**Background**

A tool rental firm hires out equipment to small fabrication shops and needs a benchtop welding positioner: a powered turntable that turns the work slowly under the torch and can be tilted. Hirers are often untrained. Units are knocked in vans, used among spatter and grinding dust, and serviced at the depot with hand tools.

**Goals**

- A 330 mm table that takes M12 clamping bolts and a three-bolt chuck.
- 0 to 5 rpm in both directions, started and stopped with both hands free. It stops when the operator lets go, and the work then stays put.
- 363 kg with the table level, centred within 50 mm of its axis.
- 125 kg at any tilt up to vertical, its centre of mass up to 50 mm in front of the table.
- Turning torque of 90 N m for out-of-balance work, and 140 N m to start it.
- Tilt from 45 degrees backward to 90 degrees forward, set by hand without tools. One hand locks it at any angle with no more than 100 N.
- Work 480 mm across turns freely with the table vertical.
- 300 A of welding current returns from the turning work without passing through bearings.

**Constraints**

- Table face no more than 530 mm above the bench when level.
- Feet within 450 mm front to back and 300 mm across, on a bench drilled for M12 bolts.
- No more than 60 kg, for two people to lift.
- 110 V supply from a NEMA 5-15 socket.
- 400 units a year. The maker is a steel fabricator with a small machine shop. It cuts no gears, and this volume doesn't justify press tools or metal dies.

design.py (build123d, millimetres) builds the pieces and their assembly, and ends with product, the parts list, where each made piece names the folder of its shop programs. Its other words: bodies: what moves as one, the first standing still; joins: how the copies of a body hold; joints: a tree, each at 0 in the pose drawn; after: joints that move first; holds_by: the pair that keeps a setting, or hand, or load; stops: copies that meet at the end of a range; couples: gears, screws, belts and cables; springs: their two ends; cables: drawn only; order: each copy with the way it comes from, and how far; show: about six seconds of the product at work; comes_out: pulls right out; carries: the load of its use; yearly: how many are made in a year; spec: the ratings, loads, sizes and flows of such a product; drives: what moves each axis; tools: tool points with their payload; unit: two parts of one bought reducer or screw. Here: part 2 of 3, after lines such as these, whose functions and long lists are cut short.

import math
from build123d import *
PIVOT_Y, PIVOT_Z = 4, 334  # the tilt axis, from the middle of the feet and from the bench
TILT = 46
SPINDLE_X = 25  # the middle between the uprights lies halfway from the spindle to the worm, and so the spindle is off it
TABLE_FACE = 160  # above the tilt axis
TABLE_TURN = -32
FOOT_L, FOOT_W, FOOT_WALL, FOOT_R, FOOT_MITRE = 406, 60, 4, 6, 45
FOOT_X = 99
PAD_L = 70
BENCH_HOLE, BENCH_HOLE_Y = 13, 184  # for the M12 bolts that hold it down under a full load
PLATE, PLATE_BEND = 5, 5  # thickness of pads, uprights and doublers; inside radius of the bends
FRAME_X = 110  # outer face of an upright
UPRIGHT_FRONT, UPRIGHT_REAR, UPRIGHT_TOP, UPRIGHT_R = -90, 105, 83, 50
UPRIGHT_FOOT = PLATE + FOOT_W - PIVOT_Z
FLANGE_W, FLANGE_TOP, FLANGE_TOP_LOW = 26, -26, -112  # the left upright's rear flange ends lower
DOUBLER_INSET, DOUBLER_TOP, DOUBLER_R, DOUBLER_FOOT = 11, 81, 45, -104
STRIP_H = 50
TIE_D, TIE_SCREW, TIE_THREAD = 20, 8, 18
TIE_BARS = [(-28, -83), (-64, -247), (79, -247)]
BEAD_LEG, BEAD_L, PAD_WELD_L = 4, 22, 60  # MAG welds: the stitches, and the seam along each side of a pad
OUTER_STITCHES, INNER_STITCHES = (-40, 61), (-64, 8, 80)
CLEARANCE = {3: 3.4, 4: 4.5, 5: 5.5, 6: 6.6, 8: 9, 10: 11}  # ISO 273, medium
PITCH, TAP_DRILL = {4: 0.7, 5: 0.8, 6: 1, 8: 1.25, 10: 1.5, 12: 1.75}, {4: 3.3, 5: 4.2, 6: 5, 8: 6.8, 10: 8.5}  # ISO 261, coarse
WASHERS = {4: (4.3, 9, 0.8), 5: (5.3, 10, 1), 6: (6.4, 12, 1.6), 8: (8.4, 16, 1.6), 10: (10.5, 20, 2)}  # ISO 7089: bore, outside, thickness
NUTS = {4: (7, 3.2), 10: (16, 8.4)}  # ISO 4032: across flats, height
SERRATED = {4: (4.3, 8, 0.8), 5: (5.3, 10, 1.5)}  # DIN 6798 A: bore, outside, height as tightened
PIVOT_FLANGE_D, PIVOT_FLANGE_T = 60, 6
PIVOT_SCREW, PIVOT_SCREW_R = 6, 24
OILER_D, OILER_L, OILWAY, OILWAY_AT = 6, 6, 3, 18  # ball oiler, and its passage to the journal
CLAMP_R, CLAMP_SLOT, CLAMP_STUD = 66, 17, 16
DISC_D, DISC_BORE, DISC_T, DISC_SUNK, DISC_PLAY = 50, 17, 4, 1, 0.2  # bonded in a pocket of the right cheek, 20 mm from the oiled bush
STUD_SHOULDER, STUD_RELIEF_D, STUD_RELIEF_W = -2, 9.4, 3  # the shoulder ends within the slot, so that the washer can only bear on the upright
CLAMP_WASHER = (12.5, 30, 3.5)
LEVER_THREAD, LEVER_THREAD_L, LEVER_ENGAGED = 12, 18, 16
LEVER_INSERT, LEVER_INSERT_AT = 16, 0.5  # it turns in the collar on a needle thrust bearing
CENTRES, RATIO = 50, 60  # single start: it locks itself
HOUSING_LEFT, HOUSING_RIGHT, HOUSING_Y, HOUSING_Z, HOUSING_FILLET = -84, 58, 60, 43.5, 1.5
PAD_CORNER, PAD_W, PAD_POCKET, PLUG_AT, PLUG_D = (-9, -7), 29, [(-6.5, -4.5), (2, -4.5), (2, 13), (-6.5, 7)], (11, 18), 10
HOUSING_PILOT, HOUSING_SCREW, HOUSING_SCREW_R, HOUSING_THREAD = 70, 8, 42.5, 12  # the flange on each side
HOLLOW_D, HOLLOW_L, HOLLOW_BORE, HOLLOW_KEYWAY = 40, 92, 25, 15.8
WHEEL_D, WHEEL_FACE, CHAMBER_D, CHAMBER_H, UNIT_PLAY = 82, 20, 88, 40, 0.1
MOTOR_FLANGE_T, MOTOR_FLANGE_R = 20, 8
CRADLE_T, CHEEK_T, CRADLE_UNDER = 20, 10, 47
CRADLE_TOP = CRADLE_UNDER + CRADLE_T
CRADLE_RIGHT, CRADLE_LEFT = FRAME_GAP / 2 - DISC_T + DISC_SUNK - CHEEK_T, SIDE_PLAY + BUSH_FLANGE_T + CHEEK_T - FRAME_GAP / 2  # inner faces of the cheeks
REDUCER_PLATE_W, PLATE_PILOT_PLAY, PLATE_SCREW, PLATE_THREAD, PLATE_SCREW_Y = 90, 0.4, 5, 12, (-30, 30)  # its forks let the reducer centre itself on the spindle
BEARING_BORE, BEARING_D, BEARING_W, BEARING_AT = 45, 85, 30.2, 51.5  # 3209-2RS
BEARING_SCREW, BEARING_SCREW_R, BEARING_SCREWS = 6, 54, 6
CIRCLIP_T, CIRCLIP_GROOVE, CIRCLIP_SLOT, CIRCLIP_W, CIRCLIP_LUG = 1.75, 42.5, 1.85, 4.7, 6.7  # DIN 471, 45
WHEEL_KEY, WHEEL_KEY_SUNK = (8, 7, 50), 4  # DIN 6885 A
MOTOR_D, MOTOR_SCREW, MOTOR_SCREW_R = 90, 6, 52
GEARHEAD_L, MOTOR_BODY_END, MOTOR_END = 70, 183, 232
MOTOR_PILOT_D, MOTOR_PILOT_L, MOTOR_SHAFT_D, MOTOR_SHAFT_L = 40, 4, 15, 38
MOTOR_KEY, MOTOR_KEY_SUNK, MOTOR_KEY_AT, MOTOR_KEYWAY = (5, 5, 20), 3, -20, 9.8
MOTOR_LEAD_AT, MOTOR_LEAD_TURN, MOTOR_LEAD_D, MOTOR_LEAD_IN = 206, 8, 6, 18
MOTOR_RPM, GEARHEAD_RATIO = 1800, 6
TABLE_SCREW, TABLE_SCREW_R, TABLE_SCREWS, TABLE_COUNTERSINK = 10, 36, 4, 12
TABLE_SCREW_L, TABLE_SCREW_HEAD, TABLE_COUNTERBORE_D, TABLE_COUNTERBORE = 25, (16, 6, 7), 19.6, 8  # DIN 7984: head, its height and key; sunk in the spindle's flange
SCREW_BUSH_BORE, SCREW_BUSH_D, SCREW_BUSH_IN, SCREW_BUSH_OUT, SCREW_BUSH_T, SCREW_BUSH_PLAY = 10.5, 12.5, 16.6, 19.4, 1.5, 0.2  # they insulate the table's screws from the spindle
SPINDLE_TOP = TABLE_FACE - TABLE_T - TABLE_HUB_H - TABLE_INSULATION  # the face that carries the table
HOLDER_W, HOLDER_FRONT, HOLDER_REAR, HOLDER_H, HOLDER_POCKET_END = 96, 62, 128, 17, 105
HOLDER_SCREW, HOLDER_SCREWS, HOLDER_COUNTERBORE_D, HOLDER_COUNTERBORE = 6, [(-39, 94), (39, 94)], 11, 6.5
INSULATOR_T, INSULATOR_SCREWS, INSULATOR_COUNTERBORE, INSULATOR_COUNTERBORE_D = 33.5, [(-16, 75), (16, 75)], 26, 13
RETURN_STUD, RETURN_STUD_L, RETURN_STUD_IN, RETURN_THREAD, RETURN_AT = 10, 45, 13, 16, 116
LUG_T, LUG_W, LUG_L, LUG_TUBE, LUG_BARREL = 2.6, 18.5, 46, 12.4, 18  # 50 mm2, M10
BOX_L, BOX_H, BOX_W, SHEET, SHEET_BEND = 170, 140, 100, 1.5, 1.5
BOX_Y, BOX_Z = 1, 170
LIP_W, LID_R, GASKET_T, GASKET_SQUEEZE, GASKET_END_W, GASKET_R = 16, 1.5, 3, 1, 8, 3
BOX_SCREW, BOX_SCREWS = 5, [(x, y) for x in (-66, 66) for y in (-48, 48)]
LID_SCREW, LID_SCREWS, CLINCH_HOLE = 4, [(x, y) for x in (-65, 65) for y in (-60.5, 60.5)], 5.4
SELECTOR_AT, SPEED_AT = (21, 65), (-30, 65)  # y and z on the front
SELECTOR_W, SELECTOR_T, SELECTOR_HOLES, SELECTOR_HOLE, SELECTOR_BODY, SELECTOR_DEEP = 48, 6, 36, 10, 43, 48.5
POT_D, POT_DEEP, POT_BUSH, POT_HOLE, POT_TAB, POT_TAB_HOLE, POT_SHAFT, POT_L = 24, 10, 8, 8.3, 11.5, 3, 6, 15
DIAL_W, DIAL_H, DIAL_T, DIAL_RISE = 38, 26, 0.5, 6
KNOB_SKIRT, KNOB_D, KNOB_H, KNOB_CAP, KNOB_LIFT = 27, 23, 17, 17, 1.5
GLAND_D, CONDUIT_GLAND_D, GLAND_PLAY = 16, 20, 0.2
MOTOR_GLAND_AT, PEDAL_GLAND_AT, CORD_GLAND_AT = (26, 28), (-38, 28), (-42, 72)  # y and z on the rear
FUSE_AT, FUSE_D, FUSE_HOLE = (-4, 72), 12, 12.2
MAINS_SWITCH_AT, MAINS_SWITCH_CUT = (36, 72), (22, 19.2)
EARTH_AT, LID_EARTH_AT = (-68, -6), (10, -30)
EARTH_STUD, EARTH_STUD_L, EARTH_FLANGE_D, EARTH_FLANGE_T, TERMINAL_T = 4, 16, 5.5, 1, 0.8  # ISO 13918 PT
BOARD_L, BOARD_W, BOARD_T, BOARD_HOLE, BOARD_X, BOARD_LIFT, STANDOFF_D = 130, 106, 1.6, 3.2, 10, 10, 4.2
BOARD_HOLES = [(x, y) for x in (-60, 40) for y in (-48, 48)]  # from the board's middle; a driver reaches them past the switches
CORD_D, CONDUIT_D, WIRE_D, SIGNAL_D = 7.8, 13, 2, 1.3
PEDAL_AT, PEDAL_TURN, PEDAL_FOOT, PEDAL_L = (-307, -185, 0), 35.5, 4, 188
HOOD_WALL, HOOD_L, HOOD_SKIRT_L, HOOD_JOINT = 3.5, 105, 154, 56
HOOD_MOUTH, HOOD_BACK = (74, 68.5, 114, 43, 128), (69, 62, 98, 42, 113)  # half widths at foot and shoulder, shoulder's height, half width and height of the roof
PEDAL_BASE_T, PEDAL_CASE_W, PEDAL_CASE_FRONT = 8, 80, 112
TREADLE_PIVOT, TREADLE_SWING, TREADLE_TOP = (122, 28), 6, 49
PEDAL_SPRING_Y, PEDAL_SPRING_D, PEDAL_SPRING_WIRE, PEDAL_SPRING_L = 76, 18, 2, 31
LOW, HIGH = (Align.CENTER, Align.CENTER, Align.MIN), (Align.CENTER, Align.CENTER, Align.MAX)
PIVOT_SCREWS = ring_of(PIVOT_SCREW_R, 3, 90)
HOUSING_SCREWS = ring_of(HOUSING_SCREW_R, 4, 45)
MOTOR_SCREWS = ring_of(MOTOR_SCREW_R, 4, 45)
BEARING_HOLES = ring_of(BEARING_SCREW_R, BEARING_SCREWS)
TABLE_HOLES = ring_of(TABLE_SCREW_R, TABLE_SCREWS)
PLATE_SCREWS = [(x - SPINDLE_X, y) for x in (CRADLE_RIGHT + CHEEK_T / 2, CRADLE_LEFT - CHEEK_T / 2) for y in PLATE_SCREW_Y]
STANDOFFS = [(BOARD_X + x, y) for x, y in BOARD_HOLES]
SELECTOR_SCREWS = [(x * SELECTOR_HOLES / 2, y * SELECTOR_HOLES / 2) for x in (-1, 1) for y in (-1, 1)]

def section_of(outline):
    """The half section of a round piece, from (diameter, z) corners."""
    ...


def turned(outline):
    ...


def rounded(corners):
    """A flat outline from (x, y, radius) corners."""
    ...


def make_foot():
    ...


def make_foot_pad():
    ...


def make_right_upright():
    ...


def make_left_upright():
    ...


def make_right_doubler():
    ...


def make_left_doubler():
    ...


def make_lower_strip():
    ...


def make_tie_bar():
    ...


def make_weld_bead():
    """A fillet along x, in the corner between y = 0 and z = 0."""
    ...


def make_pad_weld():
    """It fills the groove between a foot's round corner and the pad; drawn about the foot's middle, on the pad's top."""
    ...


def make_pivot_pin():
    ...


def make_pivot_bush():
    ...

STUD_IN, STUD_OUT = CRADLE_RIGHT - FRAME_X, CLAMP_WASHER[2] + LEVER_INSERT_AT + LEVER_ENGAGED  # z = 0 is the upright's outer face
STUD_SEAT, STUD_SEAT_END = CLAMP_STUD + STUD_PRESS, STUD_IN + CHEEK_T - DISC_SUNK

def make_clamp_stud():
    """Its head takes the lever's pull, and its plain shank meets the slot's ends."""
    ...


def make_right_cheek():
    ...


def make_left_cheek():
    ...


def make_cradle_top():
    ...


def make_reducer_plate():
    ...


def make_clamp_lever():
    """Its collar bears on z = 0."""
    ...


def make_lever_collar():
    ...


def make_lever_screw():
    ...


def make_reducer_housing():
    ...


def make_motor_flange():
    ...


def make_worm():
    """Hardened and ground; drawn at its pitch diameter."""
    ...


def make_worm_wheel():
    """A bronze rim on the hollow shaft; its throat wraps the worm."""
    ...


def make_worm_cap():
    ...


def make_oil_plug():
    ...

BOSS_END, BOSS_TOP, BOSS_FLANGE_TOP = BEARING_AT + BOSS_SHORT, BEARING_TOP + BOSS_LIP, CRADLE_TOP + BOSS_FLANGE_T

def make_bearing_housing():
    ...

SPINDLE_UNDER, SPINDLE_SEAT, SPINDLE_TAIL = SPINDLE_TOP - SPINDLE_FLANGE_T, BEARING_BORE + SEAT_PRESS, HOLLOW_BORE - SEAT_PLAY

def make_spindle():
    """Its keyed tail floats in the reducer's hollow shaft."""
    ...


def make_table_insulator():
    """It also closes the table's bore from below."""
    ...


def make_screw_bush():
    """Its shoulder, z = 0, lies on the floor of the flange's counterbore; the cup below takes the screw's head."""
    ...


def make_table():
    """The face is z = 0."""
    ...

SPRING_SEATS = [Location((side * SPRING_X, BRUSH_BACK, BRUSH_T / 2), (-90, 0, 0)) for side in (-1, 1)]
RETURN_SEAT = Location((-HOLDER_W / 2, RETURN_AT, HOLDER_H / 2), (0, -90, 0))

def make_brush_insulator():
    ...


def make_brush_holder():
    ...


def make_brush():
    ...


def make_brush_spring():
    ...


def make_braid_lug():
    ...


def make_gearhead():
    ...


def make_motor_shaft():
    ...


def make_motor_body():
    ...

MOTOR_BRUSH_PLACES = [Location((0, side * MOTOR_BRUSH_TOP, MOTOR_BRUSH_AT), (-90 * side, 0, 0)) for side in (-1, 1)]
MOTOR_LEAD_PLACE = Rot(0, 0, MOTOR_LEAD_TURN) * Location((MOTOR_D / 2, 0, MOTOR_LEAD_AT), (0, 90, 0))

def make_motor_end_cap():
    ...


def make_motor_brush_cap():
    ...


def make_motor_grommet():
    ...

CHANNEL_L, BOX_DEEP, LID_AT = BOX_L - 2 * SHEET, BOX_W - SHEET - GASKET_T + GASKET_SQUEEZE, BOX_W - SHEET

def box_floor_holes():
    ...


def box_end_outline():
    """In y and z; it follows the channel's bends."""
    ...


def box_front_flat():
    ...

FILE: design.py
def box_rear_flat():
    with BuildSketch() as flat:
        add(box_end_outline())
        with Locations(MOTOR_GLAND_AT, CORD_GLAND_AT):
            Circle((GLAND_D + GLAND_PLAY) / 2, mode=Mode.SUBTRACT)
        with Locations(PEDAL_GLAND_AT):
            Circle((CONDUIT_GLAND_D + GLAND_PLAY) / 2, mode=Mode.SUBTRACT)
        with Locations(FUSE_AT):
            Circle(FUSE_HOLE / 2, mode=Mode.SUBTRACT)
        with Locations(MAINS_SWITCH_AT):
            Rectangle(*MAINS_SWITCH_CUT[::-1], mode=Mode.SUBTRACT)
    return flat.sketch


def make_box_front():
    with BuildPart() as panel:
        extrude(box_front_flat(), SHEET)
    return panel.part


def make_box_rear():
    with BuildPart() as panel:
        extrude(box_rear_flat(), SHEET)
    return panel.part


def make_control_box():
    """Floor, roof and bottom, with a lip on the last two for the gasket and the lid's nuts."""
    with BuildPart() as box:
        with BuildSketch(Plane.YZ):
            add(box_end_outline())
            offset(amount=-SHEET, mode=Mode.SUBTRACT)
            with Locations((0, BOX_DEEP)):
                Rectangle(BOX_H - 2 * LIP_W, LIP_W, mode=Mode.SUBTRACT)
        extrude(amount=CHANNEL_L / 2, both=True)
        extrude(box_floor_holes(), SHEET, mode=Mode.SUBTRACT)
        with Locations(*[(x, y, BOX_DEEP) for x, y in LID_SCREWS]):
            Hole(CLINCH_HOLE / 2, SHEET)
    return box.part


def lid_flat():
    with BuildSketch() as flat:
        RectangleRounded(BOX_L, BOX_H, LID_R)
        with Locations(*LID_SCREWS):
            Circle(CLEARANCE[LID_SCREW] / 2, mode=Mode.SUBTRACT)
    return flat.sketch


def make_box_lid():
    with BuildPart() as lid:
        extrude(lid_flat(), SHEET)
    return lid.part


def gasket_flat():
    with BuildSketch() as flat:
        add(lid_flat())
        RectangleRounded(BOX_L - 2 * GASKET_END_W, BOX_H - 2 * LIP_W, GASKET_R, mode=Mode.SUBTRACT)
    return flat.sketch


def make_lid_gasket():
    """Self-adhesive closed-cell foam, drawn before it is squeezed."""
    with BuildPart() as gasket:
        extrude(gasket_flat(), GASKET_T)
    return gasket.part


def dial_flat():
    with BuildSketch() as flat:
        with Locations((0, DIAL_RISE)):
            RectangleRounded(DIAL_W, DIAL_H, 0.5)
        Circle(POT_HOLE / 2, mode=Mode.SUBTRACT)
    return flat.sketch


def make_dial_plate():
    with BuildPart() as dial:
        extrude(dial_flat(), DIAL_T)
    return dial.part


def make_speed_board():
    with BuildPart() as board:
        Box(BOARD_L, BOARD_W, BOARD_T, align=LOW)
        with Locations(*BOARD_HOLES):
            Hole(BOARD_HOLE / 2)
    return board.part


SELECTOR_TERMINALS = [(y * SELECTOR_BODY / 4, -SHEET - z) for z in (23, 32.5, 42) for y in (-1, 1)]


def make_selector_body():
    with BuildPart() as body:
        with BuildSketch(Plane.XY.offset(-SHEET)):
            RectangleRounded(SELECTOR_BODY, SELECTOR_BODY, 3)
        extrude(amount=-SELECTOR_DEEP)
        with Locations(*[(x * SELECTOR_BODY / 2, y, z) for x in (-1, 1) for y, z in SELECTOR_TERMINALS]):  # screw terminals of the two reversing stages and of the interlock's
            Box(8, 8.6, 7, mode=Mode.SUBTRACT)
        with Locations((0, 0, -SHEET)):
            Hole(3, 6)
            with Locations(*SELECTOR_SCREWS):
                Hole(2, 12)
    return body.part


def make_selector_frame():
    with BuildPart() as frame:
        with BuildSketch():
            RectangleRounded(SELECTOR_W, SELECTOR_W, 5)
        extrude(amount=SELECTOR_T)
        with BuildSketch(Plane.XY.offset(SELECTOR_T)):
            RectangleRounded(SELECTOR_W - 2, SELECTOR_W - 2, 4)
        extrude(amount=-0.8, mode=Mode.SUBTRACT)
        Hole(4)
        with Locations(*[(x, y, SELECTOR_T) for x, y in SELECTOR_SCREWS]):
            CounterBoreHole(2.2, 4.3, 4.2)
    return frame.part


def make_selector_face():
    with BuildPart() as face:
        with BuildSketch(Plane.XY.offset(SELECTOR_T)):
            RectangleRounded(SELECTOR_W - 2, SELECTOR_W - 2, 4)
            Circle(4, mode=Mode.SUBTRACT)
        extrude(amount=-0.8)
        with BuildSketch(Plane.XY.offset(SELECTOR_T)):  # a tick for each position
            with PolarLocations(18, 3, 30, 180):
                Rectangle(4, 1)
        extrude(amount=-0.3, mode=Mode.SUBTRACT)
    return face.part


def make_selector_knob():
    low = SELECTOR_T + 0.2
    with BuildPart() as knob:
        with BuildSketch(Plane.YZ):  # the grip slopes toward its pointer
            add(rounded([(-24, low + 4, 1), (13, low + 1, 0), (13, low + 6, 1), (4, low + 23, 1), (-24, low + 23, 1)]))
        extrude(amount=4.5, both=True)
        revolve(section_of([(0, -SHEET - 5.9), (5.9, -SHEET - 5.9), (5.9, low), (28, low), (28, low + 3), (25, low + 5), (0, low + 5)]), Axis.Z)
        with Locations((0, 0, low + 23)):
            Hole(2.2, 6)
        with Locations(Location((0, 7.5, low + 16.4), (-62, 0, 0))):  # the pointer's groove
            Box(2, 10, 1, mode=Mode.SUBTRACT)
    return knob.part


POT_LUGS = (-7.5, 0, 7.5)


def make_potentiometer():
    with BuildPart() as pot:
        with Locations((0, 0, -SHEET)):
            Cylinder(POT_D / 2, POT_DEEP, align=HIGH)
            Cylinder(POT_BUSH / 2, POT_BUSH, align=LOW)
            with Locations((POT_TAB - 0.4, 0, 0)):
                Box(0.9, 2.2, SHEET - 0.1, align=LOW)
            with Locations((0, -9, -3)):
                Box(21.5, 16, 1.4)
            with Locations(*[(x, -17, -3.5) for x in POT_LUGS]):
                Box(2.2, 10, 0.5)
        with Locations((0, 0, -SHEET - 2)):
            Cylinder(POT_SHAFT / 2 + 0.05, 2 * POT_BUSH, align=LOW, mode=Mode.SUBTRACT)
    return pot.part


def make_potentiometer_shaft():
    return turned([(0, -SHEET - 1.9), (POT_SHAFT, -SHEET - 1.9), (POT_SHAFT, POT_L - 0.5), (POT_SHAFT - 1, POT_L), (0, POT_L)])


def make_speed_knob():
    with BuildPart() as knob:
        with BuildSketch() as flutes:
            Circle(KNOB_D / 2)
            with PolarLocations(KNOB_D / 2 + 4.8, 7, 90):
                Circle(6, mode=Mode.SUBTRACT)
            fillet(flutes.vertices(), 2)
        extrude(amount=KNOB_H)
        revolve(section_of([(0, 0), (KNOB_SKIRT, 0), (KNOB_SKIRT, 2.5), (KNOB_D - 3, 5.5), (0, 5.5)]), Axis.Z)
        Cylinder(8, 5.5, align=LOW, mode=Mode.SUBTRACT)
        Cylinder(POT_SHAFT / 2, POT_L - KNOB_LIFT, align=LOW, mode=Mode.SUBTRACT)
        with Locations((0, 0, KNOB_H)):
            Hole(KNOB_CAP / 2, 0.6)
    return knob.part


def make_speed_knob_cap():
    return turned([(0, KNOB_H - 0.6), (KNOB_CAP, KNOB_H - 0.6), (KNOB_CAP, KNOB_H), (0, KNOB_H + 0.3)])


def gland(d, bore, outside):
    with BuildPart() as body:
        with BuildSketch():
            RegularPolygon(outside / 2, 6, major_radius=False)
        extrude(amount=5)
        with BuildSketch(Plane.XY.offset(6.5)):
            RegularPolygon(outside / 2, 6, major_radius=False)
        extrude(amount=9)
        revolve(section_of([(0, -8), (d, -8), (d, 15), (outside - 0.5, 15), (outside - 1, 19), (outside - 5, 23), (0, 23)]), Axis.Z)
        Hole(bore / 2)
    return body.part


def make_motor_gland():
    return gland(GLAND_D, MOTOR_LEAD_D, 19)


def make_cord_gland():
    return gland(GLAND_D, CORD_D, 19)


def make_conduit_gland():
    with BuildPart() as fitting:
        add(gland(CONDUIT_GLAND_D, 10, 24))
        with Locations((0, 0, 23)):
            Hole(CONDUIT_D / 2, 17)
    return fitting.part


def make_fuse_holder():
    with BuildPart() as holder:
        revolve(section_of([(0, -30), (FUSE_D - 2, -30), (FUSE_D - 2, -10), (FUSE_D, -10), (FUSE_D, 0), (15, 0), (15, 3), (12, 3), (12, 10), (0, 10)]), Axis.Z)
        with Locations((0, 0, 10)):
            Box(12, 1.2, 3, mode=Mode.SUBTRACT)
        with Locations((-3, 0, -30), (3, 0, -30)):
            Box(0.8, 4.8, 7, align=HIGH)
    return holder.part


MAINS_SWITCH_TABS = [(x, y) for x in (-5.5, 5.5) for y in (-4, 4)]


def make_mains_switch():
    wide, high = MAINS_SWITCH_CUT
    with BuildPart() as housing:
        Box(wide + 2, high + 1.8, 2, align=LOW)
        Box(wide - 0.3, high - 0.3, 12.5, align=HIGH)
        with BuildSketch(Plane.YZ):  # snaps that spring out behind the sheet
            Polygon((high / 2 - 0.2, -SHEET - 0.05), (high / 2 - 0.2, -8), (high / 2 + 0.5, -SHEET - 0.05), align=None)
            mirror(about=Plane.YZ)
        extrude(amount=5, both=True)
        with Locations((0, 0, -5)):
            Box(wide - 1.7, high - 2.3, 8, align=LOW, mode=Mode.SUBTRACT)
        with Locations(*[(x, y, -12.5) for x, y in MAINS_SWITCH_TABS]):
            Box(4.8, 0.8, 7.5, align=HIGH)
    return housing.part


def make_mains_rocker():
    wide, high = MAINS_SWITCH_CUT
    with BuildPart() as rocker:
        with BuildSketch(Plane.YZ):
            Circle(high / 2 - 1.25)
            Polygon((-high / 2, -3), (high / 2, -3), (high / 2, 1.3), (0, 1.3), (-high / 2, 4.8), align=None, mode=Mode.INTERSECT)
        extrude(amount=wide / 2 - 0.9, both=True)
    return rocker.part


def make_ring_terminal():
    with BuildPart() as terminal:
        with BuildSketch():
            Circle(4.25)
            Rectangle(9, 3.4, align=(Align.MIN, Align.CENTER))
            Circle(WASHERS[EARTH_STUD][0] / 2, mode=Mode.SUBTRACT)
        extrude(amount=TERMINAL_T)
        with Locations(Location((16, 0, 2.2), (0, 90, 0))):
            Cylinder(2.2, 9, align=HIGH)
            Hole(WIRE_D / 2, 6)
    return terminal.part


def make_mains_plug():
    """NEMA 5-15P; its face is z = 0."""
    with BuildPart() as plug:
        for z, wide, high, corner in ((0, 26, 27, 7.8), (8, 26, 27, 7.8), (26, 15, 13, 5)):
            with BuildSketch(Plane.XY.offset(z)):
                RectangleRounded(wide, high, corner)
        loft(ruled=True)
        Cylinder(CORD_D / 2 + 1, 46, align=LOW)
        for k in range(5):  # ribs of the bend relief
            with Locations((0, 0, 28 + 4 * k)):
                Cylinder(6.3 - 0.25 * k, 2)
    return plug.part


def make_mains_plug_pins():
    with BuildPart() as pins:
        with Locations((-6.35, 5.2), (6.35, 5.2)):
            Box(1.5, 6.35, 17.5, align=HIGH)
        with Locations((0, -6.7)):
            Cylinder(2.375, 20.6, align=HIGH)
        Box(15, 19, 0.4, align=HIGH)
    return pins.part


# ======== Pedal

def hood_section(sizes, y, inset):
    foot, shoulder, shoulder_z, roof, roof_z = sizes
    floor = PEDAL_FOOT - (1 if inset else 0)
    half = [(foot - inset, floor, 0), (shoulder - inset, shoulder_z - inset / 2, 3), (roof - inset / 4, roof_z - inset, 3)]
    return Plane.XZ.offset(-y) * rounded(half + [(-x, z, r) for x, z, r in half[::-1]])


def make_pedal_hood():
    with BuildPart() as hood:
        loft([hood_section(HOOD_MOUTH, 0, 0), hood_section(HOOD_BACK, HOOD_L + HOOD_WALL, 0)], ruled=True)
        loft([hood_section(HOOD_MOUTH, -0.1, HOOD_WALL), hood_section(HOOD_BACK, HOOD_L, HOOD_WALL)], ruled=True, mode=Mode.SUBTRACT)
        with BuildSketch(Plane.YZ):  # skirt over the treadle's pivot
            add(rounded([(HOOD_L + 1, PEDAL_FOOT, 0), (HOOD_SKIRT_L, PEDAL_FOOT, 0), (HOOD_SKIRT_L - 8, HOOD_JOINT + 2, 3), (HOOD_L + 1, HOOD_JOINT + 7, 0)]))
        extrude(amount=61, both=True)
        cover = lambda y, low, top, z: Plane.XZ.offset(-y) * rounded([(low, HOOD_JOINT, 0), (top, z, 5), (-top, z, 5), (-low, HOOD_JOINT, 0)])
        loft([cover(HOOD_L + 1, 46, 41, HOOD_BACK[4] - 0.5), cover(PEDAL_L, 43, 39, 102)], ruled=True)
        with Locations((0, HOOD_L - 1, 0)):
            Box(114, HOOD_SKIRT_L - HOOD_L - 11, HOOD_JOINT, align=(Align.CENTER, Align.MIN, Align.MIN), mode=Mode.SUBTRACT)
            Box(100, PEDAL_L, HOOD_JOINT, align=(Align.CENTER, Align.MIN, Align.MIN), mode=Mode.SUBTRACT)
            Box(54, PEDAL_CASE_FRONT - HOOD_L + 1, 104, align=(Align.CENTER, Align.MIN, Align.MIN), mode=Mode.SUBTRACT)
            Box(PEDAL_CASE_W, PEDAL_CASE_FRONT - HOOD_L + 1, 70, align=(Align.CENTER, Align.MIN, Align.MIN), mode=Mode.SUBTRACT)
        with BuildSketch(Plane.XY.offset(76)):  # wells for the cover's screws
            with Locations((-42, 140), (42, 140)):
                RectangleRounded(32, 18, 6)
        extrude(amount=50, mode=Mode.SUBTRACT)
        with BuildSketch(Location((2, 166, 105), (-7.3, 0, 0))):  # recess for the rating plate
            RectangleRounded(46, 16, 1.5)
        extrude(amount=1, both=True, mode=Mode.SUBTRACT)
        with BuildSketch(Plane.XZ.offset(-54)):  # a rib inside each wall
            Polygon((66.5, PEDAL_FOOT), (69.5, PEDAL_FOOT), (63, 103), (60.5, 103), align=None)
            mirror(about=Plane.YZ)
        extrude(amount=1.2, both=True)
    return hood.part


PEDAL_FLOOR = PEDAL_FOOT + PEDAL_BASE_T
PEDAL_GLAND_Z = 32


def make_pedal_base():
    with BuildPart() as base:
        with BuildSketch(Plane.XY.offset(PEDAL_FOOT)):
            add(rounded([(-40, 9, 3), (40, 9, 3), (49, 95, 20), (44, PEDAL_L, 3), (-44, PEDAL_L, 3), (-49, 95, 20)]))
        extrude(amount=PEDAL_BASE_T)
        with BuildSketch(Plane.XY.offset(PEDAL_FLOOR)):  # the case of the microswitch
            with Locations((0, (PEDAL_CASE_FRONT + PEDAL_L) / 2)):
                RectangleRounded(PEDAL_CASE_W, PEDAL_L - PEDAL_CASE_FRONT, 3)
        extrude(amount=HOOD_JOINT - 2 - PEDAL_FLOOR)
        with BuildSketch(Plane.YZ.offset(-23), Plane.YZ.offset(23)):
            Polygon((80, PEDAL_FLOOR), (PEDAL_CASE_FRONT, PEDAL_FLOOR), (PEDAL_CASE_FRONT, 26), (80, PEDAL_FLOOR + 2), align=None)
        extrude(amount=2, both=True)
        with Locations((0, PEDAL_SPRING_Y, PEDAL_FLOOR)):
            Cylinder(PEDAL_SPRING_D / 2 - PEDAL_SPRING_WIRE - 0.3, 4, align=LOW)
            Cylinder(2, 18, align=LOW)  # the stop screw in the spring
        with Locations((0, 19)):
            Hole(3.5)
        with Locations(Location((0, *TREADLE_PIVOT), (0, 90, 0))):
            Cylinder(3, 96)
        with Locations(Location((0, PEDAL_L, PEDAL_GLAND_Z), (-90, 0, 0))):
            Cylinder(10.5, 18, align=LOW)
    return base.part


def make_pedal_gasket():
    with BuildPart() as gasket:
        with BuildSketch(Plane.XY.offset(HOOD_JOINT)):
            with Locations((0, (PEDAL_CASE_FRONT + PEDAL_L) / 2)):
                RectangleRounded(PEDAL_CASE_W, PEDAL_L - PEDAL_CASE_FRONT, 3)
                RectangleRounded(PEDAL_CASE_W - 12, PEDAL_L - PEDAL_CASE_FRONT - 12, 3, mode=Mode.SUBTRACT)
        extrude(amount=-2)
    return gasket.part


def make_pedal_foot():
    return turned([(0, 0), (18, 0), (20, PEDAL_FOOT), (0, PEDAL_FOOT)])


TREADLE_UNDER = PEDAL_FLOOR + PEDAL_SPRING_L


def make_pedal_treadle():
    with BuildPart() as treadle:
        with BuildSketch(Plane.YZ):
            add(rounded([(12, TREADLE_UNDER - 1, 1), (100, 22, 0), (130, 20, 6), (130, 36, 6), (106, TREADLE_TOP - 3, 3), (12, TREADLE_TOP + 1, 1)]))
        extrude(amount=47, both=True)
        with BuildSketch():
            add(rounded([(-38, 12, 3), (38, 12, 3), (46, 100, 0), (46, 132, 0), (-46, 132, 0), (-46, 100, 0)]))
            with Locations((0, 11)):
                Circle(10, mode=Mode.SUBTRACT)
        extrude(amount=2 * TREADLE_TOP, mode=Mode.INTERSECT)
        with BuildSketch():  # hollow underneath, with two arms that reach back to the pivot
            Polygon((-35, 25), (35, 25), (40.2, 100), (40.2, 135), (-40.2, 135), (-40.2, 100), align=None)
        extrude(amount=TREADLE_UNDER, mode=Mode.SUBTRACT)
        with Locations((0, PEDAL_CASE_FRONT - 5, 0)):
            Box(PEDAL_CASE_W + 0.4, 30, 2 * TREADLE_TOP, align=(Align.CENTER, Align.MIN, Align.MIN), mode=Mode.SUBTRACT)
        with Locations(Location((0, *TREADLE_PIVOT), (0, 90, 0))):
            Hole(3.05)
        with BuildSketch(Location((0, 12, TREADLE_TOP + 0.5), (-2.4, 0, 0))):  # herringbone tread
            with Locations(*[Location((side * (20.5 + k / 3), 16 + 9.5 * k), side * 25) for side in (-1, 1) for k in range(8)]):
                SlotOverall(32, 2.6)
        extrude(amount=1.5)
    return treadle.part


def make_pedal_spring():
    with BuildPart() as spring:
        with BuildLine():
            coil = Helix((PEDAL_SPRING_L - PEDAL_SPRING_WIRE) / 5, PEDAL_SPRING_L - PEDAL_SPRING_WIRE, (PEDAL_SPRING_D - PEDAL_SPRING_WIRE) / 2, center=(0, 0, PEDAL_SPRING_WIRE / 2))
        with BuildSketch(Plane(coil @ 0, z_dir=coil % 0)):
            Circle(PEDAL_SPRING_WIRE / 2)
        sweep(is_frenet=True)
    return spring.part


# ======== Standard parts

def cap_screw(d, length, low_head=None):
    """ISO 4762, or DIN 7984 with its head."""
    head, high, socket = low_head or {5: (8.5, 5, 4), 6: (10, 6, 5), 8: (13, 8, 6)}[d]
    with BuildPart() as screw:
        revolve(section_of([(0, -length), (d - 1.2, -length), (d, 0.6 - length), (d, 0), (head, 0), (head, 0.9 * high), (head - 0.17 * high, high), (0, high)]), Axis.Z)
        with BuildSketch(Plane.XY.offset(high)):
            RegularPolygon(socket / 2, 6, major_radius=False)
        extrude(amount=-0.55 * high, mode=Mode.SUBTRACT)
    return screw.part


def pan_screw(d, length):
    """ISO 7045."""
    head, high = {3: (5.6, 2.4), 4: (8, 3.1), 5: (9.5, 3.7)}[d]
    with BuildPart() as screw:
        revolve(section_of([(0, -length), (0.77 * d, -length), (d, 0.12 * d - length), (d, 0), (head, 0), (head, 0.45 * high), (0.6 * head, high), (0, high)]), Axis.Z)
        with Locations(Pos(0, 0, high), Location((0, 0, high), (0, 0, 90))):
            Box(0.5 * head, 0.12 * head, 1.2 * high, mode=Mode.SUBTRACT)
    return screw.part


def washer(bore, outside, thick):
    return turned([(bore, 0), (outside, 0), (outside, thick), (bore, thick)])


def nut(d, flats, high):
    with BuildPart() as hexagon:
        with BuildSketch():
            RegularPolygon(flats / 2, 6, major_radius=False)
            Circle(d / 2, mode=Mode.SUBTRACT)
        extrude(amount=high)
        revolve(section_of([(0, 0), (flats, 0), (1.2 * flats, 0.2 * high), (1.2 * flats, 0.8 * high), (flats, high), (0, high)]), Axis.Z, mode=Mode.INTERSECT)
    return hexagon.part


def parallel_key(wide, high, length):
    """DIN 6885 A, lying along z with its underside on x = 0."""
    with BuildPart() as key:
        with BuildSketch(Plane.YZ):
            SlotOverall(length, wide, rotation=90)
        extrude(amount=high)
        chamfer(key.faces().filter_by(Axis.X).edges(), 0.3)
    return key.part


BALL_D, BALL_CIRCLE, BALL_ROWS = 11, (BEARING_BORE + BEARING_D) / 2, (BEARING_W / 2 - 6.5, BEARING_W / 2 + 6.5)
RING_D, SEAL_D = BALL_CIRCLE - 0.7 * BALL_D, BALL_CIRCLE + BALL_D


def make_bearing_inner_ring():
    with BuildPart() as ring:
        revolve(section_of([(BEARING_BORE + 2, 0), (RING_D, 0), (RING_D, BEARING_W), (BEARING_BORE + 2, BEARING_W), (BEARING_BORE, BEARING_W - 1), (BEARING_BORE, 1)]), Axis.Z)
        with Locations(*[(0, 0, z) for z in BALL_ROWS]):
            Torus(BALL_CIRCLE / 2, BALL_D / 2 + 0.03, mode=Mode.SUBTRACT)
    return ring.part


def make_bearing_outer_ring():
    """With its seals, and each row of balls as a ring."""
    lip, land = RING_D + UNIT_PLAY, BALL_CIRCLE + 0.7 * BALL_D
    with BuildPart() as ring:
        half = [(land, 2), (lip, 2), (lip, 0.5), (SEAL_D, 0.5), (SEAL_D, 0), (BEARING_D - 2, 0), (BEARING_D, 1)]
        revolve(section_of(half + [(d, BEARING_W - z) for d, z in half[::-1]]), Axis.Z)
        with Locations(*[(0, 0, z) for z in BALL_ROWS]):
            Torus(BALL_CIRCLE / 2, BALL_D / 2)
    return ring.part


def make_circlip():
    inner = CIRCLIP_GROOVE / 2
    with BuildPart() as clip:
        with BuildSketch():
            with Locations((0, 0.2 * CIRCLIP_W)):  # it thins toward its lugs
                Circle(inner + 0.8 * CIRCLIP_W)
            Rectangle(15.6, inner + CIRCLIP_LUG - 1, align=(Align.CENTER, Align.MAX))
            Circle(inner, mode=Mode.SUBTRACT)
            Rectangle(5.6, CIRCLIP_GROOVE, align=(Align.CENTER, Align.MAX), mode=Mode.SUBTRACT)
            with Locations((-5.3, -24.5), (5.3, -24.5)):
                Circle(1.25, mode=Mode.SUBTRACT)
        extrude(amount=CIRCLIP_T)
    return clip.part


def make_oiler():
    with BuildPart() as oiler:
        revolve(section_of([(2, -OILER_L), (OILER_D - 1, -OILER_L), (OILER_D, 0.5 - OILER_L), (OILER_D, 0), (2.6, 0), (2, -1)]), Axis.Z)
        with Locations((0, 0, -1.6)):
            Sphere(1.5)
    return oiler.part


def rod(d, length):
    return turned([(0, -length), (d - 1.2, -length), (d, 0.6 - length), (d, 0), (0, 0)])


def make_earth_stud():
    return turned([(0, 0), (EARTH_FLANGE_D, 0), (EARTH_FLANGE_D, EARTH_FLANGE_T), (EARTH_STUD, EARTH_FLANGE_T), (EARTH_STUD, EARTH_STUD_L - 0.4), (EARTH_STUD - 0.8, EARTH_STUD_L), (0, EARTH_STUD_L)])


def serrated_washer(bore, outside, high):
    with BuildPart() as lock:
        add(washer(bore, outside, high))
        with PolarLocations(outside / 2, 11):
            Box(0.25 * outside, 0.4, 2 * high, mode=Mode.SUBTRACT)
    return lock.part


def make_clinch_nut():
    return turned([(LID_SCREW, -0.9), (CLINCH_HOLE, -0.9), (CLINCH_HOLE, 0), (7.9, 0), (7.9, 2), (LID_SCREW, 2)])


# ======== Places

FLIP = Rot(180, 0, 0)
RIGHT, LEFT = (Plane.YZ.offset(side * FRAME_X).location * Pos(PIVOT_Y, PIVOT_Z) for side in (1, -1))
OUTWARD = (RIGHT, LEFT * Rot(0, 180, 0))
CRADLE = Location((0, PIVOT_Y, PIVOT_Z), (TILT, 0, 0))
CHEEKS = CRADLE * Plane.YZ.location
CLAMP = CHEEKS * Pos(CLAMP_R, 0, FRAME_X)
LEVER = CLAMP * Location((0, 0, CLAMP_WASHER[2]), (0, 0, -90 - TILT))
REDUCER = CRADLE * Pos(SPINDLE_X, 0, 0)
SPINDLE = REDUCER * Rot(0, 0, TABLE_TURN)
WORM = REDUCER * Location((-CENTRES, 0, 0), (-90, 0, 0))
MOTOR_FLANGE = WORM * Pos(0, 0, HOUSING_Y)
MOTOR = MOTOR_FLANGE * Pos(0, 0, MOTOR_FLANGE_T)
REDUCER_PLATE = REDUCER * Pos(0, 0, -HOUSING_Z - PLATE)
INSULATOR = REDUCER * Pos(0, 0, CRADLE_TOP)
HOLDER = INSULATOR * Pos(0, 0, INSULATOR_T)
RETURN = HOLDER * RETURN_SEAT
BOX = Plane((-FRAME_X, BOX_Y, BOX_Z), (0, -1, 0), (-1, 0, 0)).location
on_front = lambda y, z: BOX * Plane((BOX_L / 2, y, z), (0, 0, -1), (1, 0, 0)).location
on_rear = lambda y, z: BOX * Plane((-BOX_L / 2, y, z), (0, 0, 1), (-1, 0, 0)).location
SELECTOR, SPEED = on_front(*SELECTOR_AT), on_front(*SPEED_AT)
GLANDS = [on_rear(*at) for at in (MOTOR_GLAND_AT, PEDAL_GLAND_AT, CORD_GLAND_AT)]
FUSE, MAINS_SWITCH = on_rear(*FUSE_AT), on_rear(*MAINS_SWITCH_AT)
EARTH, LID_EARTH = BOX * Pos(*EARTH_AT, SHEET), BOX * Pos(*LID_EARTH_AT, LID_AT) * FLIP
EARTH_FIRST = EARTH_FLANGE_T + SERRATED[EARTH_STUD][2]  # the cord's earth has a nut of its own; motor, pedal and lid lie on top of it
EARTH_OTHERS = EARTH_FIRST + TERMINAL_T + NUTS[EARTH_STUD][1]
EARTH_TERMINALS = [EARTH * Location((0, 0, EARTH_FIRST), (0, 0, -115)), *[EARTH * Location((0, 0, EARTH_OTHERS + k * TERMINAL_T), (0, 0, turn)) for k, turn in enumerate((80, -78, 122))],
                   LID_EARTH * Location((0, 0, EARTH_FIRST), (0, 0, 180))]
EARTH_WASHERS = [EARTH * Pos(0, 0, EARTH_FLANGE_T), EARTH * Pos(0, 0, EARTH_OTHERS + 3 * TERMINAL_T), LID_EARTH * Pos(0, 0, EARTH_FLANGE_T)]
EARTH_NUTS = [EARTH * Pos(0, 0, EARTH_FIRST + TERMINAL_T), EARTH_WASHERS[1] * Pos(0, 0, SERRATED[EARTH_STUD][2]), LID_EARTH * Pos(0, 0, EARTH_FIRST + TERMINAL_T)]
BOARD = BOX * Pos(BOARD_X, 0, BOARD_LIFT)
PEDAL = Location(PEDAL_AT, (0, 0, PEDAL_TURN))
MAINS_PLUG_PLACE = Location((-190, 400, 13.5), (90, 0, 0))

RETURN_LUG = RETURN * Rot(0, 0, 90)
RETURN_NUT_AT = LUG_T + WASHERS[RETURN_STUD][2]
WORK_LEAD_AT = RETURN_NUT_AT + NUTS[RETURN_STUD][1]  # the welder's return lead goes between the two washers here


def stitches(side):
    """A frame's welds, each as its place and the two plates that it joins; side is 1 on the right and -1 on the left."""
    def corner(depth, x, y, along_wall, away):
        across = Vector(away).cross(Vector(0, 0, along_wall))
        return Plane((side * (FRAME_X - depth), PIVOT_Y + x, PIVOT_Z + y), across, (0, 0, along_wall)).location
    out, inward = (side, 0, 0), (-side, 0, 0)
    return [*[(corner(0, x, UPRIGHT_FOOT, 1, out), "upright", "foot") for x in OUTER_STITCHES],
            *[(corner(FLANGE_W - BEAD_L / 2, x, UPRIGHT_FOOT, 1, (0, end, 0)), "upright", "foot") for x, end in ((UPRIGHT_FRONT, -1), (UPRIGHT_REAR, 1))],
            *[(corner(2 * PLATE, x, UPRIGHT_FOOT, 1, inward), "strip", "foot") for x in INNER_STITCHES],
            *[(corner(PLATE, x, UPRIGHT_FOOT + STRIP_H, 1, inward), "strip", "upright") for x in INNER_STITCHES],
            *[(corner(PLATE, x, DOUBLER_FOOT, -1, inward), "doubler", "upright") for x in INNER_STITCHES]]


STITCHES = stitches(1) + stitches(-1)
PEDAL_FEET = [(-28, 24), (28, 24), (-28, 170), (28, 170)]


if __name__ == "__main__":
    foot, pad, strip, tie_bar, pin, bush = make_foot(), make_foot_pad(), make_lower_strip(), make_tie_bar(), make_pivot_pin(), make_pivot_bush()
    bead, seam = make_weld_bead(), make_pad_weld()
    tie_seats = [side * Pos(*at) for side in (RIGHT, LEFT) for at in TIE_BARS]
    tie_seats = [seat * FLIP if seat.position.X < 0 else seat for seat in tie_seats]
    housing_seats, plate_seats = ([REDUCER_PLATE * Pos(*at) * FLIP for at in holes] for holes in (HOUSING_SCREWS, PLATE_SCREWS))
    assembly = Compound(children=[
        *[Pos(side * FOOT_X, 0, PLATE + FOOT_W / 2) * foot for side in (1, -1)],  # Foot
        *[Location((side * FOOT_X, end * BENCH_HOLE_Y, 0), (0, 0, 90 - 90 * end)) * pad for side in (1, -1) for end in (1, -1)],  # Foot pad
        *[Location((side * FOOT_X, end * (FOOT_L - PAD_L) / 2, PLATE), (0, 0, turn)) * seam for side in (1, -1) for end in (1, -1) for turn in (0, 180)],  # Pad weld
        RIGHT * make_right_upright(),  # Right upright-1
        LEFT * make_left_upright(),  # Left upright-1
        RIGHT * Pos(0, 0, -2 * PLATE) * make_right_doubler(),  # Right doubler-1
        LEFT * Pos(0, 0, PLATE) * make_left_doubler(),  # Left doubler-1
        *[place * strip for place in (RIGHT * Pos(0, 0, -2 * PLATE), LEFT * Pos(0, 0, PLATE))],  # Lower strip
        *[place * bead for place, *_ in STITCHES],  # Weld bead
        *[RIGHT * Pos(x, y, -FRAME_X) * tie_bar for x, y in TIE_BARS],  # Tie bar
        *[seat * washer(*WASHERS[TIE_SCREW]) for seat in tie_seats],  # Tie washer
        *[seat * Pos(0, 0, WASHERS[TIE_SCREW][2]) * cap_screw(TIE_SCREW, 25) for seat in tie_seats],  # Tie screw
        *[side * pin for side in OUTWARD],  # Pivot pin
        *[side * Pos(x, y, PIVOT_FLANGE_T) * cap_screw(PIVOT_SCREW, 16) for side in OUTWARD for x, y in PIVOT_SCREWS],  # Pivot screw
        *[side * Pos(0, 0, PIVOT_FLANGE_T) * make_oiler() for side in OUTWARD],  # Oiler
        REDUCER * Pos(0, 0, CRADLE_UNDER) * make_cradle_top(),  # Cradle top-1
        CHEEKS * Pos(0, 0, CRADLE_RIGHT) * make_right_cheek(),  # Right cheek-1
        CHEEKS * Pos(0, 0, CRADLE_LEFT - CHEEK_T) * make_left_cheek(),  # Left cheek-1
        *[CHEEKS * seat * bush for seat in (Pos(0, 0, CRADLE_RIGHT + CHEEK_T), Pos(0, 0, CRADLE_LEFT - CHEEK_T) * FLIP)],  # Pivot bush
        CLAMP * Pos(0, 0, STUD_SEAT_END) * washer(DISC_BORE, DISC_D, DISC_T),  # Friction disc-1
        CLAMP * make_clamp_stud(),  # Clamp stud-1
        CLAMP * washer(*CLAMP_WASHER),  # Clamp washer-1
        LEVER * make_clamp_lever(),  # Clamp lever-1
        LEVER * make_lever_collar(),  # Lever collar-1
        LEVER * make_lever_screw(),  # Lever screw-1
        REDUCER * Pos(0, 0, BEARING_AT) * make_bearing_outer_ring(),  # Bearing outer ring-1
        SPINDLE * Pos(0, 0, BEARING_AT) * make_bearing_inner_ring(),  # Bearing inner ring-1
        REDUCER * make_bearing_housing(),  # Bearing housing-1
        *[REDUCER * Pos(x, y, BOSS_FLANGE_TOP) * cap_screw(BEARING_SCREW, 25) for x, y in BEARING_HOLES],  # Bearing screw
        SPINDLE * make_spindle(),  # Spindle-1
        SPINDLE * Pos(HOLLOW_BORE / 2 - WHEEL_KEY_SUNK, 0, 0) * parallel_key(*WHEEL_KEY),  # Wheel key-1
        SPINDLE * Pos(0, 0, BEARING_AT - CIRCLIP_T) * make_circlip(),  # Circlip-1
        SPINDLE * Pos(0, 0, TABLE_FACE) * make_table(),  # Table-1
        SPINDLE * Pos(0, 0, SPINDLE_TOP) * make_table_insulator(),  # Table insulator-1
        *[SPINDLE * Pos(x, y, SPINDLE_UNDER + TABLE_COUNTERBORE) * make_screw_bush() for x, y in TABLE_HOLES],  # Screw bush
        *[SPINDLE * Pos(x, y, SPINDLE_UNDER + TABLE_COUNTERBORE - SCREW_BUSH_T) * FLIP * cap_screw(TABLE_SCREW, TABLE_SCREW_L, TABLE_SCREW_HEAD) for x, y in TABLE_HOLES],  # Table screw
        REDUCER * make_reducer_housing(),  # Reducer housing-1
        SPINDLE * make_worm_wheel(),  # Worm wheel-1
        WORM * make_worm(),  # Worm-1
        WORM * Pos(0, 0, -HOUSING_Y) * make_worm_cap(),  # Worm cap-1
        MOTOR_FLANGE * make_motor_flange(),  # Motor flange-1
        REDUCER * Location((PLUG_AT[0], HOUSING_Y, PLUG_AT[1]), (-90, 0, 0)) * make_oil_plug(),  # Oil plug-1

        REDUCER_PLATE * make_reducer_plate(),  # Reducer plate-1
        *[seat * washer(*WASHERS[HOUSING_SCREW]) for seat in housing_seats],  # Housing washer
        *[seat * Pos(0, 0, WASHERS[HOUSING_SCREW][2]) * cap_screw(HOUSING_SCREW, 16) for seat in housing_seats],  # Housing screw
        *[seat * washer(*WASHERS[PLATE_SCREW]) for seat in plate_seats],  # Plate washer
        *[seat * Pos(0, 0, WASHERS[PLATE_SCREW][2]) * cap_screw(PLATE_SCREW, 16) for seat in plate_seats],  # Plate screw
        MOTOR * make_gearhead(),  # Gearhead-1
        MOTOR * make_motor_body(),  # Motor body-1
        MOTOR * make_motor_end_cap(),  # Motor end cap-1
        *[MOTOR * place * make_motor_brush_cap() for place in MOTOR_BRUSH_PLACES],  # Motor brush cap
        MOTOR * MOTOR_LEAD_PLACE * make_motor_grommet(),  # Motor grommet-1
        MOTOR * make_motor_shaft(),  # Motor shaft-1
        MOTOR * Pos(MOTOR_SHAFT_D / 2 - MOTOR_KEY_SUNK, 0, MOTOR_KEY_AT) * parallel_key(*MOTOR_KEY),  # Motor key-1
        *[MOTOR * Pos(x, y, GEARHEAD_L) * cap_screw(MOTOR_SCREW, 80) for x, y in MOTOR_SCREWS],  # Motor screw
        INSULATOR * make_brush_insulator(),  # Brush insulator-1
        *[HOLDER * Pos(x, y, -INSULATOR_COUNTERBORE) * washer(*WASHERS[HOLDER_SCREW]) for x, y in INSULATOR_SCREWS],  # Insulator washer
        *[HOLDER * Pos(x, y, WASHERS[HOLDER_SCREW][2] - INSULATOR_COUNTERBORE) * cap_screw(HOLDER_SCREW, 20) for x, y in INSULATOR_SCREWS],  # Insulator screw
        HOLDER * make_brush_holder(),  # Brush holder-1
        *[HOLDER * Pos(x, y, HOLDER_H - HOLDER_COUNTERBORE) * cap_screw(HOLDER_SCREW, 25) for x, y in HOLDER_SCREWS],  # Holder screw
        HOLDER * make_brush(),  # Brush-1
        *[HOLDER * seat * make_brush_spring() for seat in SPRING_SEATS],  # Brush spring
        RETURN * Pos(0, 0, RETURN_STUD_L - RETURN_STUD_IN) * rod(RETURN_STUD, RETURN_STUD_L),  # Return stud-1
        RETURN_LUG * make_braid_lug(),  # Braid lug-1
        *[RETURN * Pos(0, 0, z) * washer(*WASHERS[RETURN_STUD]) for z in (LUG_T, WORK_LEAD_AT, WORK_LEAD_AT + 2)],  # Return washer
        *[RETURN * Pos(0, 0, z) * nut(RETURN_STUD, *NUTS[RETURN_STUD]) for z in (RETURN_NUT_AT, WORK_LEAD_AT + 4)],  # Return nut
        BOX * make_control_box(),  # Control box-1
        BOX * Plane.YZ.offset(CHANNEL_L / 2).location * make_box_front(),  # Box front-1
        BOX * Plane.YZ.offset(-BOX_L / 2).location * make_box_rear(),  # Box rear-1
        *[BOX * Pos(x, y, SHEET) * serrated_washer(*SERRATED[BOX_SCREW]) for x, y in BOX_SCREWS],  # Box washer
        *[BOX * Pos(x, y, SHEET + SERRATED[BOX_SCREW][2]) * pan_screw(BOX_SCREW, 8) for x, y in BOX_SCREWS],  # Box screw
        *[BOX * Pos(x, y, BOX_DEEP - SHEET) * FLIP * make_clinch_nut() for x, y in LID_SCREWS],  # Lid nut
        BOX * Pos(0, 0, LID_AT) * make_box_lid(),  # Box lid-1
        BOX * Pos(0, 0, LID_AT - GASKET_T) * make_lid_gasket(),  # Lid gasket-1
        *[BOX * Pos(x, y, BOX_W) * pan_screw(LID_SCREW, 10) for x, y in LID_SCREWS],  # Lid screw
        *[BOX * Pos(*at) * washer(3, STANDOFF_D, BOARD_LIFT) for at in STANDOFFS],  # Standoff
        BOARD * make_speed_board(),  # Speed board-1
        *[BOARD * Pos(x, y, BOARD_T) * pan_screw(3, 6) for x, y in BOARD_HOLES],  # Board screw
        *[place * make_earth_stud() for place in (EARTH, LID_EARTH)],  # Earth stud
        *[place * serrated_washer(*SERRATED[EARTH_STUD]) for place in EARTH_WASHERS],  # Earth washer
        *[place * make_ring_terminal() for place in EARTH_TERMINALS],  # Earth terminal
        *[place * nut(EARTH_STUD, *NUTS[EARTH_STUD]) for place in EARTH_NUTS],  # Earth nut
        SELECTOR * make_selector_body(),  # Selector body-1
        SELECTOR * make_selector_frame(),  # Selector frame-1
        SELECTOR * make_selector_face(),  # Selector face-1
        SELECTOR * make_selector_knob(),  # Selector knob-1
        *[SELECTOR * Pos(x, y, SELECTOR_T - 4.2) * pan_screw(4, 12) for x, y in SELECTOR_SCREWS],  # Selector screw
        SPEED * make_potentiometer(),  # Potentiometer-1
        SPEED * make_potentiometer_shaft(),  # Potentiometer shaft-1
        SPEED * make_dial_plate(),  # Dial plate-1
        SPEED * Pos(0, 0, DIAL_T) * nut(POT_BUSH, 11, 2),  # Potentiometer nut-1
        SPEED * Pos(0, 0, KNOB_LIFT) * make_speed_knob(),  # Speed knob-1
        SPEED * Pos(0, 0, KNOB_LIFT) * make_speed_knob_cap(),  # Speed knob cap-1
        GLANDS[0] * make_motor_gland(),  # Motor gland-1
        GLANDS[1] * make_conduit_gland(),  # Conduit gland-1
        GLANDS[2] * make_cord_gland(),  # Cord gland-1
        *[place * Pos(0, 0, -SHEET) * FLIP * nut(GLAND_D, 22, 5) for place in GLANDS[::2]],  # Gland nut
        GLANDS[1] * Pos(0, 0, -SHEET) * FLIP * nut(CONDUIT_GLAND_D, 26, 5),  # Conduit gland nut-1
        FUSE * make_fuse_holder(),  # Fuse holder-1
        FUSE * Pos(0, 0, -SHEET) * FLIP * nut(FUSE_D, 15, 3),  # Fuse holder nut-1
        MAINS_SWITCH * make_mains_switch(),  # Mains switch-1
        MAINS_SWITCH * Pos(0, 0, 1) * make_mains_rocker(),  # Mains rocker-1
        MAINS_PLUG_PLACE * make_mains_plug(),  # Mains plug-1
        MAINS_PLUG_PLACE * make_mains_plug_pins(),  # Mains plug pins-1
        PEDAL * make_pedal_base(),  # Pedal base-1
        PEDAL * make_pedal_hood(),  # Pedal hood-1
        PEDAL * make_pedal_gasket(),  # Pedal gasket-1
        PEDAL * make_pedal_treadle(),  # Pedal treadle-1
        PEDAL * Pos(0, PEDAL_SPRING_Y, PEDAL_FLOOR) * make_pedal_spring(),  # Pedal spring-1
        *[PEDAL * Pos(*at) * make_pedal_foot() for at in PEDAL_FEET],  # Pedal foot
    ])


# ======== Product

def at(place, x=0, y=0, z=0):
    return [round(v, 3) for v in (place * Pos(x, y, z)).position]


def way(place, x=0, y=0, z=1):
    return [round(v, 6) for v in ((place * Pos(x, y, z)).position - place.position).normalized()]


def copies(name, count=1, first=1):
    return [f"{name}-{k}" for k in range(first, first + count)]


def ones(*names):
    return [f"{name}-1" for name in names]


def thread(male, d, start, end, pitch=None):
    return {"male": male, "d": d, "pitch": pitch or PITCH[d], "from": list(start), "to": list(end)}


def made(name, material, finish, **more):
    return {name: {"folder": name.lower().replace(" ", "_"), "material": material, "finish": finish, **more}}


def bought(name, sold_as, material=None, finish=None, grams=None, **more):
    return {name: {key: value for key, value in {"bought": sold_as, "material": material, "finish": finish, "grams": grams, **more}.items() if value}}


def put(names, place=None, x=0, y=0, z=1, travel=40, **more):
    return {"put": [names] if isinstance(names, str) else names, **({"from": way(place, x, y, z), "travel": travel} if place else {}), **more}


def wire(d, colour, *points):
    """A wire in the control box, through (x, y, z) or (x, y, z, direction) in the box's own frame."""
    return {"d": d, "finish": f"{colour} plastic", "through": [["frame", at(BOX, *point[:3]), *([way(BOX, *point[3])] if point[3:] else [])] for point in points]}


def in_box(place, x=0, y=0, z=0):
    return tuple(at(BOX.inverse() * place, x, y, z))


STEEL, GREY, BLACK, BLACKENED, RUBBER = "mild steel S235", "#c2c3c8 paint", "black paint", "blackened steel", "rubber NBR"
GEAR_MOTOR = f"DC gear motor 90 V 120 W {MOTOR_RPM} rpm with coaxial {GEARHEAD_RATIO}:1 planetary gearhead, 90 mm flange"
REDUCER_UNIT = f"worm reducer size {CENTRES} (NMRV 050), {RATIO}:1, 100 N m, hollow shaft {HOLLOW_BORE}, flange for a 90 mm gear motor, sealed and oiled for life"
LEVER_UNIT, PEDAL_UNIT = "tapped clamping lever M12, zinc, with a steel insert and a thrust collar on needles", "guarded foot switch 250 V 15 A, normally open"
SELECTOR_UNIT, POT_UNIT, ROCKER_UNIT = "rotary cam reversing switch 1-0-2, 20 A, with an auxiliary contact", "potentiometer 50k linear, 24 mm, 500 V", "rocker switch 2-pole 250 V 16 A"
BEARING_UNIT, PLUG_UNIT, KNOB_UNIT = "double-row angular-contact ball bearing 3209-2RS, 45 x 85 x 30.2", "mains plug NEMA 5-15P 125 V, moulded on its cord", "control knob 27 mm, push-on"
WORLD, HEAD = Location(), REDUCER
TO_FRONT, TO_REAR, DOWN = (1, 0, 0), (-1, 0, 0), (0, 0, -1)
SOCKET_TOP = BOARD_LIFT + BOARD_T + 1
MOTOR_IN, PEDAL_IN, CORD_IN = (in_box(place, z=-8) for place in GLANDS)  # where each sheath ends and its cores part
core = lambda start, y, z: (start[0], start[1] + y, start[2] + z, TO_FRONT)
pin_of = lambda socket, x, y: (BOARD_X + socket[0] + x, socket[1] + y, SOCKET_TOP, DOWN)
earth_of = lambda k: (*in_box(EARTH_TERMINALS[k], 12, 0, 2.2), way(BOX.inverse() * EARTH_TERMINALS[k], -1, 0, 0))
selector_of = lambda side, k: (*in_box(SELECTOR, side * (SELECTOR_BODY / 2 - 4), *SELECTOR_TERMINALS[k]), (0, 0, side))
FRAME_PLATES = [{"foot": f"Foot-{k}", "upright": f"{side} upright-1", "doubler": f"{side} doubler-1", "strip": f"Lower strip-{k}"} for k, side in ((1, "Right"), (2, "Left"))]
BEADS = len(STITCHES) // 2  # on each frame

product = {
    "name": "Benchtop welding positioner",
    "yearly": 400,
    "pieces": {
        **made("Foot", STEEL, GREY), **made("Foot pad", STEEL, GREY), **made("Right upright", STEEL, GREY),
        **made("Left upright", STEEL, GREY), **made("Right doubler", STEEL, GREY), **made("Left doubler", STEEL, GREY), **made("Lower strip", STEEL, GREY),
        **made("Tie bar", "steel C45", BLACKENED), **made("Pivot pin", "steel C45", BLACKENED), **made("Pivot bush", "phosphor bronze", "bronze"),
        **made("Clamp stud", "alloy steel 42CrMo4", BLACKENED, threads=[thread(True, LEVER_THREAD, (0, 0, STUD_OUT), (0, 0, STUD_SHOULDER + STUD_RELIEF_W))]),
        **made("Cradle top", "steel S355", BLACK), **made("Right cheek", STEEL, BLACK), **made("Left cheek", STEEL, BLACK), **made("Reducer plate", STEEL, BLACK),
        **made("Bearing housing", "steel C45", BLACKENED), **made("Spindle", "steel C45", BLACKENED),
        **made("Table", "cast iron", "steel"), **made("Table insulator", "FR4", "green plastic"), **made("Screw bush", "FR4", "green plastic"),
        **made("Brush holder", "brass C360", "brass", threads=[thread(False, RETURN_STUD, at(RETURN_SEAT), at(RETURN_SEAT, z=-RETURN_THREAD))]),
        **made("Brush insulator", "phenolic laminate", "brown plastic"), **made("Brush spring", "spring steel", "steel"),
        **made("Control box", "steel DC01", GREY), **made("Box front", "steel DC01", GREY), **made("Box rear", "steel DC01", GREY), **made("Box lid", "steel DC01", GREY),
        **made("Lid gasket", "foam", "black rubber"), **made("Dial plate", "aluminium 5052-H32", BLACK), **made("Speed board", "FR4", "green plastic"),
        **bought("Tie washer", "ISO7089 M8", finish=BLACKENED), **bought("Tie screw", "ISO4762 M8x25", finish=BLACKENED), **bought("Pivot screw", "ISO4762 M6x16", finish=BLACKENED),
        **bought("Weld bead", f"MAG filler wire ER70S-6, laid as a fillet {BEAD_LEG} x {BEAD_L}", STEEL, GREY, 2), **bought("Pad weld", f"MAG filler wire ER70S-6, laid in a groove {PAD_WELD_L} long", STEEL, GREY, 3),
        **bought("Oiler", "drive-in ball oiler 6 x 6", "brass", "brass", 1), **bought("Clamp washer", "hardened washer 12.5 x 30 x 3.5", "steel C45", BLACKENED, 16),
        **bought("Friction disc", f"friction disc {DISC_D} x {DISC_BORE} x {DISC_T}, moulded brake lining, friction 0.4", "phenolic laminate", "#3a342e plastic", 12),
        **bought("Clamp lever", LEVER_UNIT, "zinc", BLACK, 200, threads=[thread(False, LEVER_THREAD, (0, 0, LEVER_INSERT_AT), (0, 0, LEVER_INSERT_AT + LEVER_THREAD_L))]),
        **bought("Lever collar", LEVER_UNIT, "steel", BLACKENED, 15), **bought("Lever screw", LEVER_UNIT, "steel", "zinc steel", 8),
        **bought("Bearing outer ring", BEARING_UNIT, "bearing steel 100Cr6", "steel", 440), **bought("Bearing inner ring", BEARING_UNIT, "bearing steel 100Cr6", "steel", 190),
        **bought("Bearing screw", "ISO4762 M6x25", finish=BLACKENED), **bought("Circlip", "shaft circlip DIN 471 45 x 1.75", "spring steel", BLACKENED, 7.5, flexible=True),
        **bought("Table screw", f"low-head cap screw DIN 7984 M10 x {TABLE_SCREW_L}, class 8.8", "steel", BLACKENED, 21, threads=[thread(True, TABLE_SCREW, (0, 0, 0), (0, 0, -TABLE_SCREW_L))]),
        **bought("Reducer housing", REDUCER_UNIT, "aluminium", "aluminium", 1450, threads=[thread(False, HOUSING_SCREW, (x, y, -HOUSING_Z), (x, y, HOUSING_THREAD - HOUSING_Z)) for x, y in HOUSING_SCREWS]),
        **bought("Motor flange", REDUCER_UNIT, "aluminium", "aluminium", 380, threads=[thread(False, MOTOR_SCREW, (x, y, MOTOR_FLANGE_T), (x, y, 0)) for x, y in MOTOR_SCREWS]),
        **bought("Worm", REDUCER_UNIT, "steel", "steel", 450), **bought("Worm wheel", REDUCER_UNIT, "phosphor bronze", "bronze", 1200),
        **bought("Worm cap", REDUCER_UNIT, RUBBER, "#4a443e rubber", 10), **bought("Oil plug", REDUCER_UNIT, "steel", "zinc steel", 7),
        **bought("Housing washer", "ISO7089 M8"), **bought("Housing screw", "ISO4762 M8x16", finish=BLACKENED), **bought("Plate washer", "ISO7089 M5"), **bought("Plate screw", "ISO4762 M5x16", finish=BLACKENED),
        **bought("Wheel key", "parallel key DIN 6885 A 8 x 7 x 50", "steel C45", "steel", 21), **bought("Motor key", "parallel key DIN 6885 A 5 x 5 x 20", "steel C45", "steel", 4),
        **bought("Motor screw", "ISO4762 M6x80", finish=BLACKENED),
        **bought("Gearhead", GEAR_MOTOR, "aluminium", "aluminium", 1500), **bought("Motor body", GEAR_MOTOR, "steel", "#16244e paint", 2500), **bought("Motor end cap", GEAR_MOTOR, "aluminium", BLACK, 450),
        **bought("Motor brush cap", GEAR_MOTOR, "PA6", "#14553a plastic", 2.5), **bought("Motor grommet", GEAR_MOTOR, RUBBER, "black rubber", 1), **bought("Motor shaft", GEAR_MOTOR, "steel", "steel", 80),
